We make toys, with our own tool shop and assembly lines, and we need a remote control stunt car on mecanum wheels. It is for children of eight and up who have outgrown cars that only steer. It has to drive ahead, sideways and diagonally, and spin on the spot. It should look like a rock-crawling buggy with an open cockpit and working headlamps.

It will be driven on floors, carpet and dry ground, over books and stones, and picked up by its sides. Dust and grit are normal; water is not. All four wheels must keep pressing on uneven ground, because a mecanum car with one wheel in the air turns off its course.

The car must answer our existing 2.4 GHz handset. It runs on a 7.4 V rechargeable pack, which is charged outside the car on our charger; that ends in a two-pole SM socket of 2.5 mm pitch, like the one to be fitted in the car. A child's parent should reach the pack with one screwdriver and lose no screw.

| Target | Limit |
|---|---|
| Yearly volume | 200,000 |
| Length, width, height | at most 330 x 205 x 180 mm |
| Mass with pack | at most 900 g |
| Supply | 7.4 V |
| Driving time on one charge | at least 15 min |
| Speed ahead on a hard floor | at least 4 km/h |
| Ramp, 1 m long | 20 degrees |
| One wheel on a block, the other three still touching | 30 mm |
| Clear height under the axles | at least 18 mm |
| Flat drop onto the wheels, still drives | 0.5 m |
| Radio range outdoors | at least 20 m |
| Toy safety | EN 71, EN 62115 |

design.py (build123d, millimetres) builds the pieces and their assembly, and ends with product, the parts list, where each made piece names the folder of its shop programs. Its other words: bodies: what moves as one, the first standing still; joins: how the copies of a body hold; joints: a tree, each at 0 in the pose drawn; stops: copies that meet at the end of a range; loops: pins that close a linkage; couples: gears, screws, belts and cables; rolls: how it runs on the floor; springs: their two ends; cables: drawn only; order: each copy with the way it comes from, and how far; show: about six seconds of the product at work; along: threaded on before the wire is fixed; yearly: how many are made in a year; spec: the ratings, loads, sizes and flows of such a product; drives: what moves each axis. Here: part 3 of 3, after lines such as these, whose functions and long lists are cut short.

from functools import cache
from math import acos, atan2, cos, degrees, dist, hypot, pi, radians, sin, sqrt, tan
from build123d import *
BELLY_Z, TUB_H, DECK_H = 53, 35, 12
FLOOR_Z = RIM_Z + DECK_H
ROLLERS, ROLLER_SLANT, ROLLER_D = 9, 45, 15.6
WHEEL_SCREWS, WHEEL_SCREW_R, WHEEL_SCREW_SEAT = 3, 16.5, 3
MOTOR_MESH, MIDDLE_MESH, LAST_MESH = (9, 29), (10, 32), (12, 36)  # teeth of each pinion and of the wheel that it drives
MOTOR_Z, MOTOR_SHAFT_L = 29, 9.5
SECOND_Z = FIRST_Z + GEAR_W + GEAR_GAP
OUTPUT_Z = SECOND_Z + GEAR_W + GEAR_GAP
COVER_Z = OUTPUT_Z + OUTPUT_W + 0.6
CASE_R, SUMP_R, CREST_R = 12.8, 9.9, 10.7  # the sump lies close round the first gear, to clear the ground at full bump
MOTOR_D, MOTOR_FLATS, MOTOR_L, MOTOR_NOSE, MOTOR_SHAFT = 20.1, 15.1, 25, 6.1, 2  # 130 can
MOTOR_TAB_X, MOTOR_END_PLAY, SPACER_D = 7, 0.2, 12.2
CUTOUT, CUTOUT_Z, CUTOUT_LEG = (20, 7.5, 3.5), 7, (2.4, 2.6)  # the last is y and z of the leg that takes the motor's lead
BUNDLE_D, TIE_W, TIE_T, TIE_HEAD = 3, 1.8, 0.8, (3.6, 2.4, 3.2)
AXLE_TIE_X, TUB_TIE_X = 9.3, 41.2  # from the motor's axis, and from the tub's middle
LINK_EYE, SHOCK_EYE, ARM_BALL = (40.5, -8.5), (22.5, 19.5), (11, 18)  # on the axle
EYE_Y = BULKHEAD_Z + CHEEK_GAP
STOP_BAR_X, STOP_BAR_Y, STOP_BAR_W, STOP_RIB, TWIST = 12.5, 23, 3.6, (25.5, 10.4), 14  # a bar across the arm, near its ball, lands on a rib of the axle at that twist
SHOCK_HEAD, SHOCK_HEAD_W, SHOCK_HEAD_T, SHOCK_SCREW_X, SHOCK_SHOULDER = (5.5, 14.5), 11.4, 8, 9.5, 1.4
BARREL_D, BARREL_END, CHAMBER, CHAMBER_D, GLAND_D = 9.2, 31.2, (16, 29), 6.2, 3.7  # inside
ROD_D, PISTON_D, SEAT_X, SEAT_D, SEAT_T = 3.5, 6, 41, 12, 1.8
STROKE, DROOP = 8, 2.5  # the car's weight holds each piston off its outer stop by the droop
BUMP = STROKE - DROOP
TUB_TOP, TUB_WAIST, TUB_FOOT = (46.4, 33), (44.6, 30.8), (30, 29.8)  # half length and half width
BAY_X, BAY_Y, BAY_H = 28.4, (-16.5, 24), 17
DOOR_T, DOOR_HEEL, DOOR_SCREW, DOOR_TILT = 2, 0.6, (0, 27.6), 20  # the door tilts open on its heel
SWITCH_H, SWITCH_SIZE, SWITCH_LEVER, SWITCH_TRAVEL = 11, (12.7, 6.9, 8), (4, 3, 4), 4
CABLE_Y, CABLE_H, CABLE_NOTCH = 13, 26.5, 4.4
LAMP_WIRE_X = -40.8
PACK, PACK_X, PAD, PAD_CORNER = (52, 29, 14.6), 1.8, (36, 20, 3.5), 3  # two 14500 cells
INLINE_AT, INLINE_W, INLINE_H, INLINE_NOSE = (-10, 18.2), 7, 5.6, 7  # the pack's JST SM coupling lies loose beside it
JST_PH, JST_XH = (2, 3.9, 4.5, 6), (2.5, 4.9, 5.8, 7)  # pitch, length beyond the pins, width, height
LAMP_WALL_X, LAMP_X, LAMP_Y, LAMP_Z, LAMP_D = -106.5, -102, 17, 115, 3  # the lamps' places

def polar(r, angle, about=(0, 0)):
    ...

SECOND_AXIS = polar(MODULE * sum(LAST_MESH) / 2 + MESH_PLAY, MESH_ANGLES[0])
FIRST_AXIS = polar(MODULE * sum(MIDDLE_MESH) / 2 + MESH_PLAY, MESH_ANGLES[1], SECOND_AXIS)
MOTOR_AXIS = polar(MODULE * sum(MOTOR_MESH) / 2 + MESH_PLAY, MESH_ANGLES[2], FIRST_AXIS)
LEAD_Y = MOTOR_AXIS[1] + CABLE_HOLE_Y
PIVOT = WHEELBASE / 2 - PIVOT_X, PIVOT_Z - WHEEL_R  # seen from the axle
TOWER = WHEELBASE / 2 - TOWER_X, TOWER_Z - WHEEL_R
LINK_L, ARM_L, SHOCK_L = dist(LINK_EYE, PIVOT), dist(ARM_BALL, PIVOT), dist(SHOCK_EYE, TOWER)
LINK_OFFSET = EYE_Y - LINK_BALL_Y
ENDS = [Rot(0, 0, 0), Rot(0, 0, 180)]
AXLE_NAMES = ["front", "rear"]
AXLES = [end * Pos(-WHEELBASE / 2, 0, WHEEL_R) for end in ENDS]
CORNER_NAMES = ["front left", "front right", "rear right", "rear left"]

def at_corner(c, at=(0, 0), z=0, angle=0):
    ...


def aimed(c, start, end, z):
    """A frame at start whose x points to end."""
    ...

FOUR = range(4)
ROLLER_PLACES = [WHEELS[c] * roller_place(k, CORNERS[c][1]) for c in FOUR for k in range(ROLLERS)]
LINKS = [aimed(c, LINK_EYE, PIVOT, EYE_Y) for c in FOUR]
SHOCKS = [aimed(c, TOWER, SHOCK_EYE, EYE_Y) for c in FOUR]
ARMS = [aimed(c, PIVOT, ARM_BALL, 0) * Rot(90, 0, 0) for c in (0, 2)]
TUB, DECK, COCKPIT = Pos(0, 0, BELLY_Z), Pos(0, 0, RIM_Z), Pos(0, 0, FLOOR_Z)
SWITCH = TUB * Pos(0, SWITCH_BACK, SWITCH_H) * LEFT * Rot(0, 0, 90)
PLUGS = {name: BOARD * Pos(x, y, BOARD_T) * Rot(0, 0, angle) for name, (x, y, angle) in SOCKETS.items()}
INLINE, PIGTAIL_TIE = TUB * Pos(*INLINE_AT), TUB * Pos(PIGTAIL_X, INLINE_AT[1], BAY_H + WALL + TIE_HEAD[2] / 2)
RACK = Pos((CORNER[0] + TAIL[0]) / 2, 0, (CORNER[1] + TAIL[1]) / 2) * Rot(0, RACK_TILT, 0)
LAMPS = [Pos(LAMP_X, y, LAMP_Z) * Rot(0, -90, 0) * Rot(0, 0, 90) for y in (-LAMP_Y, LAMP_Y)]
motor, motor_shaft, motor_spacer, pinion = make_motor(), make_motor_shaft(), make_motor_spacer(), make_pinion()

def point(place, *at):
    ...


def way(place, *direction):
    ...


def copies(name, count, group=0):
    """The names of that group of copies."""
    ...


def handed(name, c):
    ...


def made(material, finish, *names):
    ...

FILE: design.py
def bought(what, material, finish, grams, *names):
    return {name: {"bought": what, "material": material, "finish": finish, "grams": grams} for name in names}


def wafer_screws(length, *names):
    thread = {"male": True, "d": 2, "pitch": -0.9, "from": [0, 0, 0], "to": [0, 0, -length]}
    return {name: {"bought": f"wafer-head tapping screw 2 x {length}", "material": "steel", "finish": "nickel", "threads": [thread]} for name in names}


BLACK, RED, PAINT = "black plastic", "#f5281e plastic", "#ee3124 paint"
MOTOR, SWITCH_UNIT = "small brushed DC motor 130, 6 V, 12500 rpm", "slide switch SPDT 3 A, 12.7 x 6.9, 4 mm travel, lever 4"
pieces = {
    **made("ABS", BLACK, "Tub", "Deck", "Battery door", "Pivot cap", "Cockpit", "Steering wheel", "Cage side", "Cage side mirrored", "Roof frame", "Lamp bar", "Spare rack", "Spare tyre",
           "Axle case", "Axle case mirrored", "Gear cover", "Gear cover mirrored", "Motor spacer", "Wheel centre", "Shock body", "Shock cover"),
    **made("ABS", RED, "Outer carrier", "Outer carrier mirrored", "Inner carrier", "Inner carrier mirrored"),
    **made("PA6-GF30", BLACK, "Upper arm", "Lower link"),
    **made("PA6", "white plastic", "First gear", "Output gear"),
    **made("acetal (POM)", "white plastic", "Pinion", "Second gear", "Bush", "Outer bush"),
    **made("acetal (POM)", BLACK, "Shock rod", "Spring seat", "Hex driver"),
    **made("PP", "white plastic", "Roller core"),
    **made("TPE", "#b9bbc0 plastic", "Roller tread"),
    **made("steel C45", "nickel", "Roller pin", "Gear pin", "Pivot pin"),
    **made("steel 42CrMo4", "blackened steel", "Output shaft"),  # hardened and tempered to yield at 1100 MPa
    **made("spring steel", "nickel", "Spring"),
    **made("aluminium 5052-H32", PAINT, "Side panel", "Hood", "Roof"),
    **made("foam", "black foam", "Battery pad"),
    **made("FR4", "green", "Board"),
    **bought(MOTOR, "steel", "zinc steel", 16.6, "Motor"),
    **bought(MOTOR, "steel", "steel", 0.27, "Motor shaft"),
    **bought(SWITCH_UNIT, "zinc steel", "blackened steel", 1.54, "Switch"),
    **bought(SWITCH_UNIT, "pom", RED, 0.3, "Switch lever"),
    **bought("lithium-ion battery pack 2 x 14500, 7.4 V 0.8 Ah 10 C, with protection board and thermistor", "cells in shrink sleeve", "blue plastic", 42, "Battery pack"),
    **bought("JST PH socket B4B-PH-K, 2 A", "PA6", "white plastic", 0.2, "Motor socket"),
    **bought("JST PH plug PHR-4, 2 A", "PA6", "white plastic", 0.2, "Motor plug"),
    **bought("JST PH socket B2B-PH-K, 2 A", "PA6", "white plastic", 0.1, "Lamp socket"),
    **bought("JST PH plug PHR-2, 2 A", "PA6", "white plastic", 0.1, "Lamp plug"),
    **bought("JST XH socket B2B-XH-A, 3 A", "PA6", "white plastic", 0.3, "Power socket"),
    **bought("JST XH plug XHP-2, 3 A", "PA6", "white plastic", 0.3, "Power plug"),
    **bought("JST SM plug SMP-02V-BC with latch, 3 A", "PA6", BLACK, 0.4, "Battery plug"),
    **bought("JST SM socket SMR-02V-B, 3 A", "PA6", BLACK, 0.5, "Battery socket"),
    **bought("wire aerial for 2.4 GHz, 31 mm, solid core", "copper", "white plastic", 0.1, "Aerial"),
    **bought("axial ceramic capacitor 100 nF 50 V", "ceramic", "yellow plastic", 0.14, "Suppressor"),
    **bought("bimetal thermal cut-out KSD9700, closed when cold, resets itself", "PBT", BLACK, 1.2, "Thermal cutout"),  # its trip point is to be found with locked wheels
    **bought("cable tie 1.8 x 71, nylon, 36 N", "PA6", BLACK, 0.05, "Axle tie", "Tub tie", "Pigtail tie"),
    **bought("self-retaining nylon washer for M2, 4 x 0.5", "PA6", "white plastic", 0.01, "Keeper washer"),
    "Door insert": {"bought": "INSERT M2x4", "finish": "brass"},
    "Door screw": {"bought": "ISO7045 M2x6", "finish": "nickel"},
    "Headlamp": {"bought": "LED 3", "finish": "clear"},
    "Wheel screw": {"bought": "ISO7045 M2.5x10", "finish": "nickel"},  # with a dry thread-locking patch
    "Board screw": {"bought": "TAPPING 2.3x6", "finish": "nickel"},
    **{f"{name} screw": {"bought": "TAPPING 2.3x8", "finish": "nickel"} for name in ("Carrier", "Case", "Cap", "Deck", "Spare")},
    **{f"{name} screw": {"bought": "TAPPING 2x8", "finish": "nickel"} for name in ("Cover", "Tower", "Shock")},
    **wafer_screws(12, "Body screw"),
    **wafer_screws(6, "Panel screw"),
    **wafer_screws(5, "Hood screw", "Roof screw"),
}


def swing_at(stroke):
    """The axle's swing at which its shocks are shorter by the stroke."""
    eye, top = dist(PIVOT, SHOCK_EYE), dist(PIVOT, TOWER)
    opening = lambda length: degrees(acos((eye ** 2 + top ** 2 - length ** 2) / (2 * eye * top)))
    return round(opening(SHOCK_L) - opening(SHOCK_L - stroke), 1)


ROD_TRAVEL = [-DROOP, BUMP]
SWING = [swing_at(stroke) for stroke in ROD_TRAVEL]
MID_SWING = swing_at(sum(ROD_TRAVEL) / 2)
LINKS_MEET = [eye + (pivot - eye) * EYE_Y / LINK_OFFSET for eye, pivot in zip(LINK_EYE, PIVOT)]  # the axle twists about the line from here to the arm's ball
RATIOS = [wheel / pinion for pinion, wheel in (LAST_MESH, MIDDLE_MESH, MOTOR_MESH)]
GEARING, EFFICIENCY = RATIOS[0] * RATIOS[1] * RATIOS[2], 0.73
MOTOR_RATED, MOTOR_STALL, MOTOR_RPM = 0.0007, 0.0036, 12500
IDLE_AMPS, LIMIT_AMPS, STALL_AMPS = 0.1, 0.735, 1
MOTOR_PEAK = MOTOR_STALL * (LIMIT_AMPS - IDLE_AMPS) / (STALL_AMPS - IDLE_AMPS)  # at the bridges' current limit: 1.5 N at each tread, and 5.9 km/h unloaded

bodies = {"chassis": ["Tub-1"], "switch lever": ["Switch lever-1"]}
joints = [{"name": "switch", "type": "slide", "on": "chassis", "moves": "switch lever", "at": point(SWITCH, 0, 0, SWITCH_SIZE[2]), "axis": way(SWITCH, 1, 0, 0),
           "range": [0, SWITCH_TRAVEL], "holds_by": ["Switch lever-1", "Switch-1"]}]
joins = [["Battery pad-1", "Tub-1", "glue"], ["Aerial-1", "Board-1", "solder"], ["Steering wheel-1", "Cockpit-1", "glue"], *[[lamp, "Lamp bar-1", "glue"] for lamp in copies("Headlamp", 2)],
         ["Door insert-1", "Tub-1", "press"],  # set in hot, so that the plastic flows into its knurls
         ["Battery plug-1", "Battery socket-1", "snap"],
         *[[cross, side, "glue"] for cross in ("Roof frame-1", "Lamp bar-1", "Spare rack-1") for side in ("Cage side-1", "Cage side mirrored-1")]]  # cemented in a jig, away from the car
CONNECTORS = [("Motor", 1), ("Motor", 2), ("Power", 1), ("Power", 2), ("Lamp", 1)]
for kind, n in CONNECTORS:
    joins += [[f"{kind} socket-{n}", "Board-1", "solder"], [f"{kind} plug-{n}", f"{kind} socket-{n}", "press"]]  # a plug holds by its contacts and a detent, and pulls out
loops, couples, stops, springs, drives = [], [], [], [], []

for a, end in enumerate(AXLE_NAMES):
    near, far = 2 * a, 2 * a + 1
    bodies[f"{end} arm"] = [f"Upper arm-{a + 1}"]
    bodies[f"{end} axle"] = [*(handed(name, c) for name in ("Axle case", "Gear cover") for c in (near, far)), f"Motor spacer-{a + 1}", *copies("Motor", 2, a),
                             *copies("Suppressor", 2, a), *copies("Thermal cutout", 2, a), f"Axle tie-{a + 1}",
                             *copies("Gear pin", 4, a), *copies("Bush", 2, a), *copies("Outer bush", 2, a), *copies("Case screw", 2, a), *copies("Cover screw", 6, a)]
    joints += [{"name": f"{end} swing", "type": "hinge", "on": "chassis", "moves": f"{end} arm", "at": point(ARMS[a]), "axis": way(AXLES[a], 0, 1, 0), "range": SWING, "lifted": True,
                "holds_by": [f"Spring-{near + 1}", f"Spring seat-{near + 1}"]},
               {"name": f"{end} twist", "type": "ball", "on": f"{end} arm", "moves": f"{end} axle", "at": point(at_corner(near, ARM_BALL)),
                "axis": way(aimed(near, ARM_BALL, LINKS_MEET, 0), 1, 0, 0), "range": {"tilt": [-3, 3], "lean": [-3, 3], "turn": [-TWIST, TWIST]},
                "lifted": True, "after": {f"{end} swing": MID_SWING}}]
    stops += [{"joint": f"{end} swing", "at": limit, "between": [f"Shock rod-{near + 1}", f"Shock body-{near + 1}"]} for limit in SWING]
    stops += [{"joint": f"{end} twist.turn", "at": limit, "between": [f"Upper arm-{a + 1}", handed("Axle case", c)]} for limit, c in ((-TWIST, near), (TWIST, far))]

for c, name in enumerate(CORNER_NAMES):
    n, axle, axis = c + 1, f"{AXLE_NAMES[c // 2]} axle", [0, -1, 0]
    bodies |= {f"{name} link": [f"Lower link-{n}"], f"{name} shock": [f"Shock body-{n}", f"Shock cover-{n}", f"Shock screw-{n}", f"Spring-{n}"], f"{name} rod": [f"Shock rod-{n}", f"Spring seat-{n}"],
               f"{name} rotor": [f"Motor shaft-{n}", f"Pinion-{n}"], f"{name} first gear": [f"First gear-{n}"], f"{name} second gear": [f"Second gear-{n}"],
               f"{name} wheel": [f"Output shaft-{n}", f"Output gear-{n}", f"Hex driver-{n}", handed("Inner carrier", c), handed("Outer carrier", c), f"Wheel centre-{n}", f"Wheel screw-{n}",
                                 *copies("Carrier screw", WHEEL_SCREWS, c), *copies("Roller pin", ROLLERS, c)]}
    joints += [{"name": f"{name} link", "type": "ball", "on": "chassis", "moves": f"{name} link", "at": point(LINKS[c], LINK_L, 0, -LINK_OFFSET), "axis": way(LINKS[c], LINK_L, 0, -LINK_OFFSET)},
               {"name": f"{name} shock", "type": "ball", "on": "chassis", "moves": f"{name} shock", "at": point(SHOCKS[c]), "axis": way(SHOCKS[c], 1, 0, 0)},
               {"name": f"{name} rod", "type": "slide", "on": f"{name} shock", "moves": f"{name} rod", "at": point(SHOCKS[c], BARREL_END, 0, 0), "axis": way(SHOCKS[c], -1, 0, 0), "range": ROD_TRAVEL},
               *[{"name": f"{name} {part}", "type": "hinge", "on": axle, "moves": f"{name} {part}", "at": point(at_corner(c, at, z)), "axis": axis}
                 for part, at, z in (("wheel", (0, 0), COVER_Z), ("second gear", SECOND_AXIS, OUTPUT_Z), ("first gear", FIRST_AXIS, SECOND_Z), ("rotor", MOTOR_AXIS, MOTOR_Z))]]
    loops += [{"between": [f"{name} link", axle], "type": "ball", "at": point(LINKS[c]), "axis": axis}, {"between": [f"{name} rod", axle], "type": "ball", "at": point(SHOCKS[c], SHOCK_L, 0, 0), "axis": axis}]
    stops += [{"joint": f"{name} rod", "at": limit, "between": [f"Shock rod-{n}", f"Shock body-{n}"]} for limit in ROD_TRAVEL]
    springs += [{"copy": f"Spring-{n}", "from": [f"{name} shock", point(SHOCKS[c], SHOCK_HEAD[1], 0, 0)], "to": [f"{name} rod", point(SHOCKS[c], SEAT_X, 0, 0)]}]
    train = [("wheel", "Output gear"), ("second gear", "Second gear"), ("first gear", "First gear"), ("rotor", "Pinion")]
    couples += [{"follows": f"{name} {fast}", "drive": f"{name} {slow}", "ratio": -ratio, "between": [f"{small}-{n}", f"{large}-{n}"]} for (slow, large), (fast, small), ratio in zip(train, train[1:], RATIOS)]
    drives += [{"joint": f"{name} wheel", "by": [f"Motor-{n}", f"Motor shaft-{n}"], "rated": round(MOTOR_RATED * GEARING * EFFICIENCY, 4),
                "peak": round(MOTOR_PEAK * GEARING * EFFICIENCY, 3), "speed": round(MOTOR_RPM * 6 / GEARING)}]
    joins += [[f"Suppressor-{n}", f"Motor-{n}", "solder"], [f"Thermal cutout-{n}", f"Motor-{n}", "glue"], [f"Pinion-{n}", f"Motor shaft-{n}", "press"], [f"Output gear-{n}", f"Output shaft-{n}", "press"]]
    for k in range(ROLLERS):
        r, roller = c * ROLLERS + k, f"{name} roller {k + 1}"
        bodies[roller] = [f"Roller core-{r + 1}", f"Roller tread-{r + 1}"]
        joints += [{"name": roller, "type": "hinge", "on": f"{name} wheel", "moves": roller, "at": point(ROLLER_PLACES[r]), "axis": way(ROLLER_PLACES[r])}]
        joins += [[f"Roller tread-{r + 1}", f"Roller core-{r + 1}", "overmould"]]


UP, DOWN = [0, 0, 1], [0, 0, -1]


def put(names, direction=None, travel=0):
    names = [names] if isinstance(names, str) else names
    return {"put": names, "from": direction, "travel": travel} if direction else {"put": names}


def tied(name):
    return {"put": [name], "in_place": "tied"}


def outward(c, sign=1):
    return way(at_corner(c), 0, 0, sign)


def shock_steps(c):
    """The closed shock takes its spring over the lower eye; the seat then slips in under the spring."""
    n = c + 1
    return [put(f"Shock body-{n}"), put(f"Shock rod-{n}", outward(c), 15), put(f"Shock cover-{n}", outward(c), 15), put(f"Shock screw-{n}", outward(c), 12),
            put(f"Spring-{n}", way(SHOCKS[c], 1, 0, 0), 45), {"put": [f"Spring seat-{n}"], "path": [[SEAT_T * v for v in way(SHOCKS[c], -1, 0, 0)], [15 * v for v in outward(c)]]}]


def wheel_steps(c):
    steps = [put(handed("Inner carrier", c))]
    for r in range(c * ROLLERS, (c + 1) * ROLLERS):
        roller = [put(f"Roller core-{r + 1}"), put(f"Roller tread-{r + 1}", way(ROLLER_PLACES[r]), 35), put(f"Roller pin-{r + 1}", way(ROLLER_PLACES[r]), 45)]
        steps += [{"group": f"roller {r + 1}", "steps": roller}, {"put": [f"@roller {r + 1}"], "path": [[3.3 * v for v in way(ROLLER_PLACES[r])], [30 * v for v in way(ROLLER_PLACES[r], 1, 0, 0.3)]]}]
    return [*steps, put(handed("Outer carrier", c), outward(c), 25), put(copies("Carrier screw", WHEEL_SCREWS, c), outward(c, -1), 25)]


def axle_steps(a):
    near, far = 2 * a, 2 * a + 1

    def motor(c):
        return [{"group": f"motor {c + 1}", "steps": [put([f"Motor-{c + 1}", f"Motor shaft-{c + 1}"]), put(f"Pinion-{c + 1}", outward(c), 10), put(f"Suppressor-{c + 1}", outward(c, -1), 10),
                                                    put(f"Thermal cutout-{c + 1}", way(at_corner(c), -1, 0, 0), 10)]},
                put(f"@motor {c + 1}", outward(c, -1), 45)]

    steps = [put(handed("Axle case", far)), *motor(far), put(f"Motor spacer-{a + 1}", outward(near), 15), put(f"Upper arm-{a + 1}", outward(near), 15), tied(f"Axle tie-{a + 1}"),
             {"group": f"case {a + 1}", "steps": [put(handed("Axle case", near)), *motor(near)]}, put(f"@case {a + 1}", outward(near), 20), put(copies("Case screw", 2, a), outward(near), 40)]
    return [*steps, *gearbox_steps(near), *gearbox_steps(far), put(f"Pivot pin-{a + 1}", outward(near), 50)]


def gearbox_steps(c):
    """One end of an axle, face up: it is loaded, greased and closed before the axle is turned over."""
    n, out = c + 1, outward(c)
    return [put([*copies("Gear pin", 2, c), f"Bush-{n}"], out, 12), put(f"First gear-{n}", out, 18), put(f"Second gear-{n}", out, 15),
            {"group": f"output {n}", "steps": [put(f"Output shaft-{n}"), put(f"Output gear-{n}", out, 35)]}, put(f"@output {n}", out, 20), put(f"Outer bush-{n}", out, 30),
            put(f"Lower link-{n}", out, 12), {"group": f"shock {n}", "steps": shock_steps(c)}, put(f"@shock {n}", out, 12),
            put(handed("Gear cover", c), out, 45), put(copies("Cover screw", 3, c), out, 12)]


body_steps = [
    put("Cage side mirrored-1"), put(["Roof frame-1", "Spare rack-1"], [0, -1, 0], 10),
    {"group": "lamps", "steps": [put("Lamp bar-1"), put(copies("Headlamp", 2), [1, 0, 0], 20)]},  # the lamps come soldered to their lead and plug
    put("@lamps", [0, -1, 0], 10), put("Cage side-1", [0, -1, 0], 15),
    put("Spare tyre-1", way(RACK), 10), put("Spare screw-1", way(RACK, 0, 0, -1), 12),
    {"group": "cockpit", "steps": [put("Cockpit-1"), put("Steering wheel-1", UP, 10)]}, put("@cockpit", DOWN, 55),
    *[step for s in (0, 1) for step in (put(f"Side panel-{s + 1}", outward(s), 10), put([*copies("Body screw", 2, s), *copies("Panel screw", 3, s)], outward(s), 15))],
    put(["Hood-1", "Roof-1"], UP, 20), put([*copies("Hood screw", 4), *copies("Roof screw", 4)], UP, 10),
]
SHOCKS_ASIDE = {f"Shock {part}-{c + 1}": [8 * v for v in outward(c)] for c in FOUR for part in ("body", "cover", "screw")}
DOOR_OPEN = TUB * Pos(0, BAY_Y[0] - DOOR_HEEL) * Rot(-DOOR_TILT, 0, 0)

order = [
    put("Tub-1"), put("Door insert-1", DOWN, 10), put("Battery pad-1", DOWN, 20),
    {"put": ["Switch-1", "Switch lever-1"], "path": [[0, 4.2, 0], [0, 0, 35]]},
    tied("Pigtail tie-1"),  # once the pigtail's plug has come up through the bay's roof
    {"group": "receiver", "steps": [put("Board-1"), put([*copies("Motor socket", 2), *copies("Power socket", 2), "Lamp socket-1", "Aerial-1"], UP, 10)]},
    put("@receiver", UP, 30), put(copies("Board screw", 2), UP, 20),
    *[step for a, end in enumerate(AXLE_NAMES) for step in ({"group": f"{end} axle", "steps": axle_steps(a)}, put(f"@{end} axle", DOWN, 60),
                                                           put(f"Pivot cap-{a + 1}", DOWN, 30), put(copies("Cap screw", 2, a), DOWN, 20))],
    put([*copies("Motor plug", 2), *copies("Power plug", 2)], UP, 15), *[tied(name) for name in copies("Tub tie", 2)],
    {"group": "body", "steps": body_steps},
    put("Lamp plug-1", UP, 15),  # through the deck's hole; its lead lets the body lie beside the car
    put("Deck-1", UP, 40) | {"aside": SHOCKS_ASIDE},
    put(copies("Deck screw", 4), UP, 20),
    put("@body", UP, 30), *[put(f"Tower screw-{c + 1}", outward(c), 12) for c in FOUR],
    *[step for c, name in enumerate(CORNER_NAMES) for step in (put(f"Hex driver-{c + 1}", outward(c), 20), {"group": f"{name} wheel", "steps": wheel_steps(c)}, put(f"@{name} wheel", outward(c), 25),
                                                              put(f"Wheel centre-{c + 1}", outward(c), 25), put(f"Wheel screw-{c + 1}", outward(c), 30))],
    put("Battery pack-1", DOWN, 20),
    {"group": "coupling", "steps": [put("Battery socket-1"), put("Battery plug-1", [-1, 0, 0], 10)]}, put("@coupling", DOWN, 15),  # joined outside the bay
    put("Keeper washer-1", DOWN, 5),
    {"put": ["Battery door-1"], "turn": {"at": point(DOOR_OPEN), "axis": [1, 0, 0], "angle": -DOOR_TILT}, "path": [[1.6 * v for v in way(DOOR_OPEN, 0, 1, 0)], [0, 0, -10]]},
    put("Door screw-1", DOWN, 12),
]


def wire(d, colour, *stations):
    """A wire through stations (body, x, y, z); a fifth item sets its direction there."""
    at = [Vector(*s[1:4]) for s in stations]
    runs = [(b - a).normalized() for a, b in zip(at, at[1:])]
    ways = [Vector(s[4]) if s[4:] else a + b for s, a, b in zip(stations, [runs[0], *runs], [*runs, runs[-1]])]
    return {"d": d, "finish": f"{colour} plastic", "through": [[s[0], point(Pos(p)), way(Pos(), *w)] for s, p, w in zip(stations, at, ways)]}


def plug_pin(name, k, pins, series=JST_PH):
    return "chassis", *point(PLUGS[name], (k - (pins - 1) / 2) * series[0], 0, series[3] + 2), way(PLUGS[name])


def motor_lead(a, k):
    """One of an axle's four leads: out through the tub's notch, in a loop past the upper arm, and in at the cases' seam."""
    end, axle, c = ENDS[1 - a], f"{AXLE_NAMES[a]} axle", 2 * a + k // 2
    across, over = 0.65 * (1 if k < 2 else -1), 0.65 * (1 if k % 2 else -1)
    notch, seam = BELLY_Z + CABLE_H, MOTOR_AXIS[0] + CASE_R
    inside = [(27, (-7, -1)[a] + 2 * across + over, 90 + over), *[(x, across - CABLE_Y, notch + over, way(end, 1, 0, 0)) for x in (TUB_TIE_X - 2, TUB_WAIST[0] - 0.5)]]
    loop = [[(49, 12, 74), (54, 9, 58)], [(59, CABLE_Y, 75), (65.5, CABLE_Y, 60)]][a]
    return wire(MOTOR_WIRE, "black", plug_pin(AXLE_NAMES[a], 3 - k, 4), *[("chassis", *point(end, *p[:3]), *p[3:]) for p in inside],
                *[(f"{AXLE_NAMES[a]} arm", *point(end, x + over, across - y, z + over / 2)) for x, y, z in loop],
                *[(axle, *point(AXLES[a], u, v - across, LEAD_Y + w + over)) for u, v, w in ((seam + 9, 3, 3.5), (seam + 2, 0, 0), (seam - 2, 0, 0), (MOTOR_AXIS[0] + AXLE_TIE_X - TIE_W / 2, 0, 0))],
                *[(axle, *point(at_corner(c, MOTOR_AXIS), *p)) for p in ([*((*polar(MOTOR_TAB_X + 0.3, angle), 1.5) for angle in (45, 90, 135)), (-MOTOR_D / 2 - CUTOUT[2] / 2, *CUTOUT_LEG)] if k % 2 else [(MOTOR_TAB_X + 0.2, 0.4, 2)])])


def chassis(*points):
    return [("chassis", *p) for p in points]


def lamp_leg(k, side):
    return "chassis", *point(LAMPS[k], side * 1.25, 0, -4)


def pack_leads(k, colour):
    """One pole: from the pack to the coupling, and from the coupling through the bay's roof to the board. Both lie in a loop, so that the coupling lifts out."""
    side, forward, back = k - 0.5, (-1, 0, 0), (1, 0, 0)
    pin, near, far, middle = 2.5 * side, 1.4 * side - 0.5, 1.4 * side + 1.4, INLINE_H / 2
    inline = lambda *stations: [("chassis", *point(INLINE, *s[:3]), *s[3:]) for s in stations]
    exit_at = 19, PACK[1] / 2, BELLY_Z + PACK[2] / 2 + 1.6 * side
    return [wire(POWER_WIRE, colour, *inline((-9, pin, middle, forward), (-13.5, near + 0.5, middle + 4.2, UP), (-9, near, middle + 8.4, back), (16, near, middle + 8.4 + side, back)), *chassis(exit_at)),
            wire(POWER_WIRE, colour, *inline((14, pin, middle, back), (20, far, middle + 5.5, UP), (14, far, middle + 11, forward), (-10, far - 0.7, middle + 11, forward)),
                 *[("chassis", *point(PIGTAIL_TIE, 0, 1.4 * side, z), UP) for z in (-1.5, 10)], *chassis((-21 + side, 19.5 + 1.4 * side, 92 + side, back)), (*plug_pin("pack", k, 2, JST_XH)[:4], DOWN))]


# Pack rail: two lithium-ion cells, 7.4 V (8.4 V full), 8 A at most; the pack's own board cuts off shorts and deep discharge. A latched SM coupling, which is parted for charging,
# and a pigtail to an XH plug, all 22 AWG and 3 A; then a resettable fuse, 1.5 A hold, 3 A trip, 16 V.
# Switched rail: 7.4 V, 0.9 A running and 3 A for a moment with all wheels stalled, through the slide switch (XH plug, 22 AWG) and a P-channel FET that blocks a reversed pack.
# The switch is the stop: it cuts drives and radio.
# Logic rail: 3.3 V, 25 mA, from the board's regulator, for the radio and the controller, which is to brake all wheels 0.3 s after the signal is lost
# Front motors: the two bridges of one DRV8848, limited to 0.74 A each and to 80 % duty. One PH plug and four 26 AWG leads reach them, and 100 nF lies across each. Rear motors likewise.
# 10 kilohm pull-downs on each driver's AIN1 and AIN2 keep it out of its parallel mode at switch-on, so that its two motors run separately.
# Each bridge's sense resistor reaches an analogue input of the controller, which is to cut off a motor that takes over 0.5 A for 2 s or 0.35 A for a minute
# A bimetal cut-out on each motor's can opens one of its leads without the controller
# Headlamps: two white LEDs in series from the switched rail through 100 ohm, 12 mA; PH plug, 28 AWG. No brakes, encoders, other sensors or fans.
MOTOR_WIRE, POWER_WIRE, LAMP_WIRE = 1.1, 1.3, 0.9
cables = [
    *[motor_lead(a, k) for a in (0, 1) for k in FOUR],
    *pack_leads(0, "black"), *pack_leads(1, "red"),
    *[wire(POWER_WIRE, "red", plug_pin("switch", k, 2, JST_XH), *chassis((x, 13, 89.5), (x, -10, 87), (x, -18.5, 79), point(SWITCH, pin, 0, -3.2))) for k, x, pin in ((0, -0.8, 4.7), (1, 0.8, 0))],
    *[wire(LAMP_WIRE, colour, plug_pin("lamps", k, 2), *chassis((-8 + side, -14, 93), (-14, -24 - side, 95), (-24 - side, -18, 96), (-22 - side, 14, 96), (-29, 22 - side, 96), (-36 + side, 14, 95),  # slack
                                                                (LAMP_WIRE_X, side, FLOOR_Z), (-47, side, 112), (-64, side, 118), (-88, side * 12, 116.5)), lamp_leg(k, -side))
      for k, side, colour in ((0, -1, "red"), (1, 1, "white"))],
    wire(LAMP_WIRE, "white", lamp_leg(0, -1), *chassis((-93.5, -10, LAMP_Z), (-93.5, 10, LAMP_Z)), lamp_leg(1, 1)),
]


def sideways(angle):
    """The diagonal pairs of wheels turn against each other, and the rollers run."""
    wheels = {f"{name} wheel": angle * (-1) ** c for c, name in enumerate(CORNER_NAMES)}
    return wheels | {f"{name} roller {k + 1}": angle for name in CORNER_NAMES for k in range(ROLLERS)}


product = {
    "name": "Climber Power mecanum stunt car",
    "yearly": 200000,
    "pieces": pieces, "bodies": bodies, "joins": joins, "joints": joints, "stops": stops, "loops": loops, "couples": couples, "springs": springs, "drives": drives, "cables": cables,
    "rolls": {"along": [-1, 0, 0], "wheels": [[f"{name} wheel", *copies("Roller tread", ROLLERS, c)] for c, name in enumerate(CORNER_NAMES)]},
    "order": order,
    "show": [{"move": {"switch": SWITCH_TRAVEL}, "seconds": 0.3}, {"light": True, "seconds": 0.2},
             {"move": {"roll": 150, "front swing": 7, "front twist.turn": 7}, "seconds": 0.8},
             {"move": {"roll": 300, "front swing": 0, "front twist.turn": 0, "rear swing": 7, "rear twist.turn": -7}, "seconds": 0.8},
             {"move": {"roll": 450, "rear swing": 0, "rear twist.turn": 0}, "seconds": 0.8},
             {"move": {"roll": 0}, "seconds": 1.1},
             {"move": sideways(360), "seconds": 1}, {"move": sideways(0), "seconds": 1}],
    "spec": {"size": [300, 185, 160], "grams": 750, "volts": 7.4, "run_hours": 0.25},
}
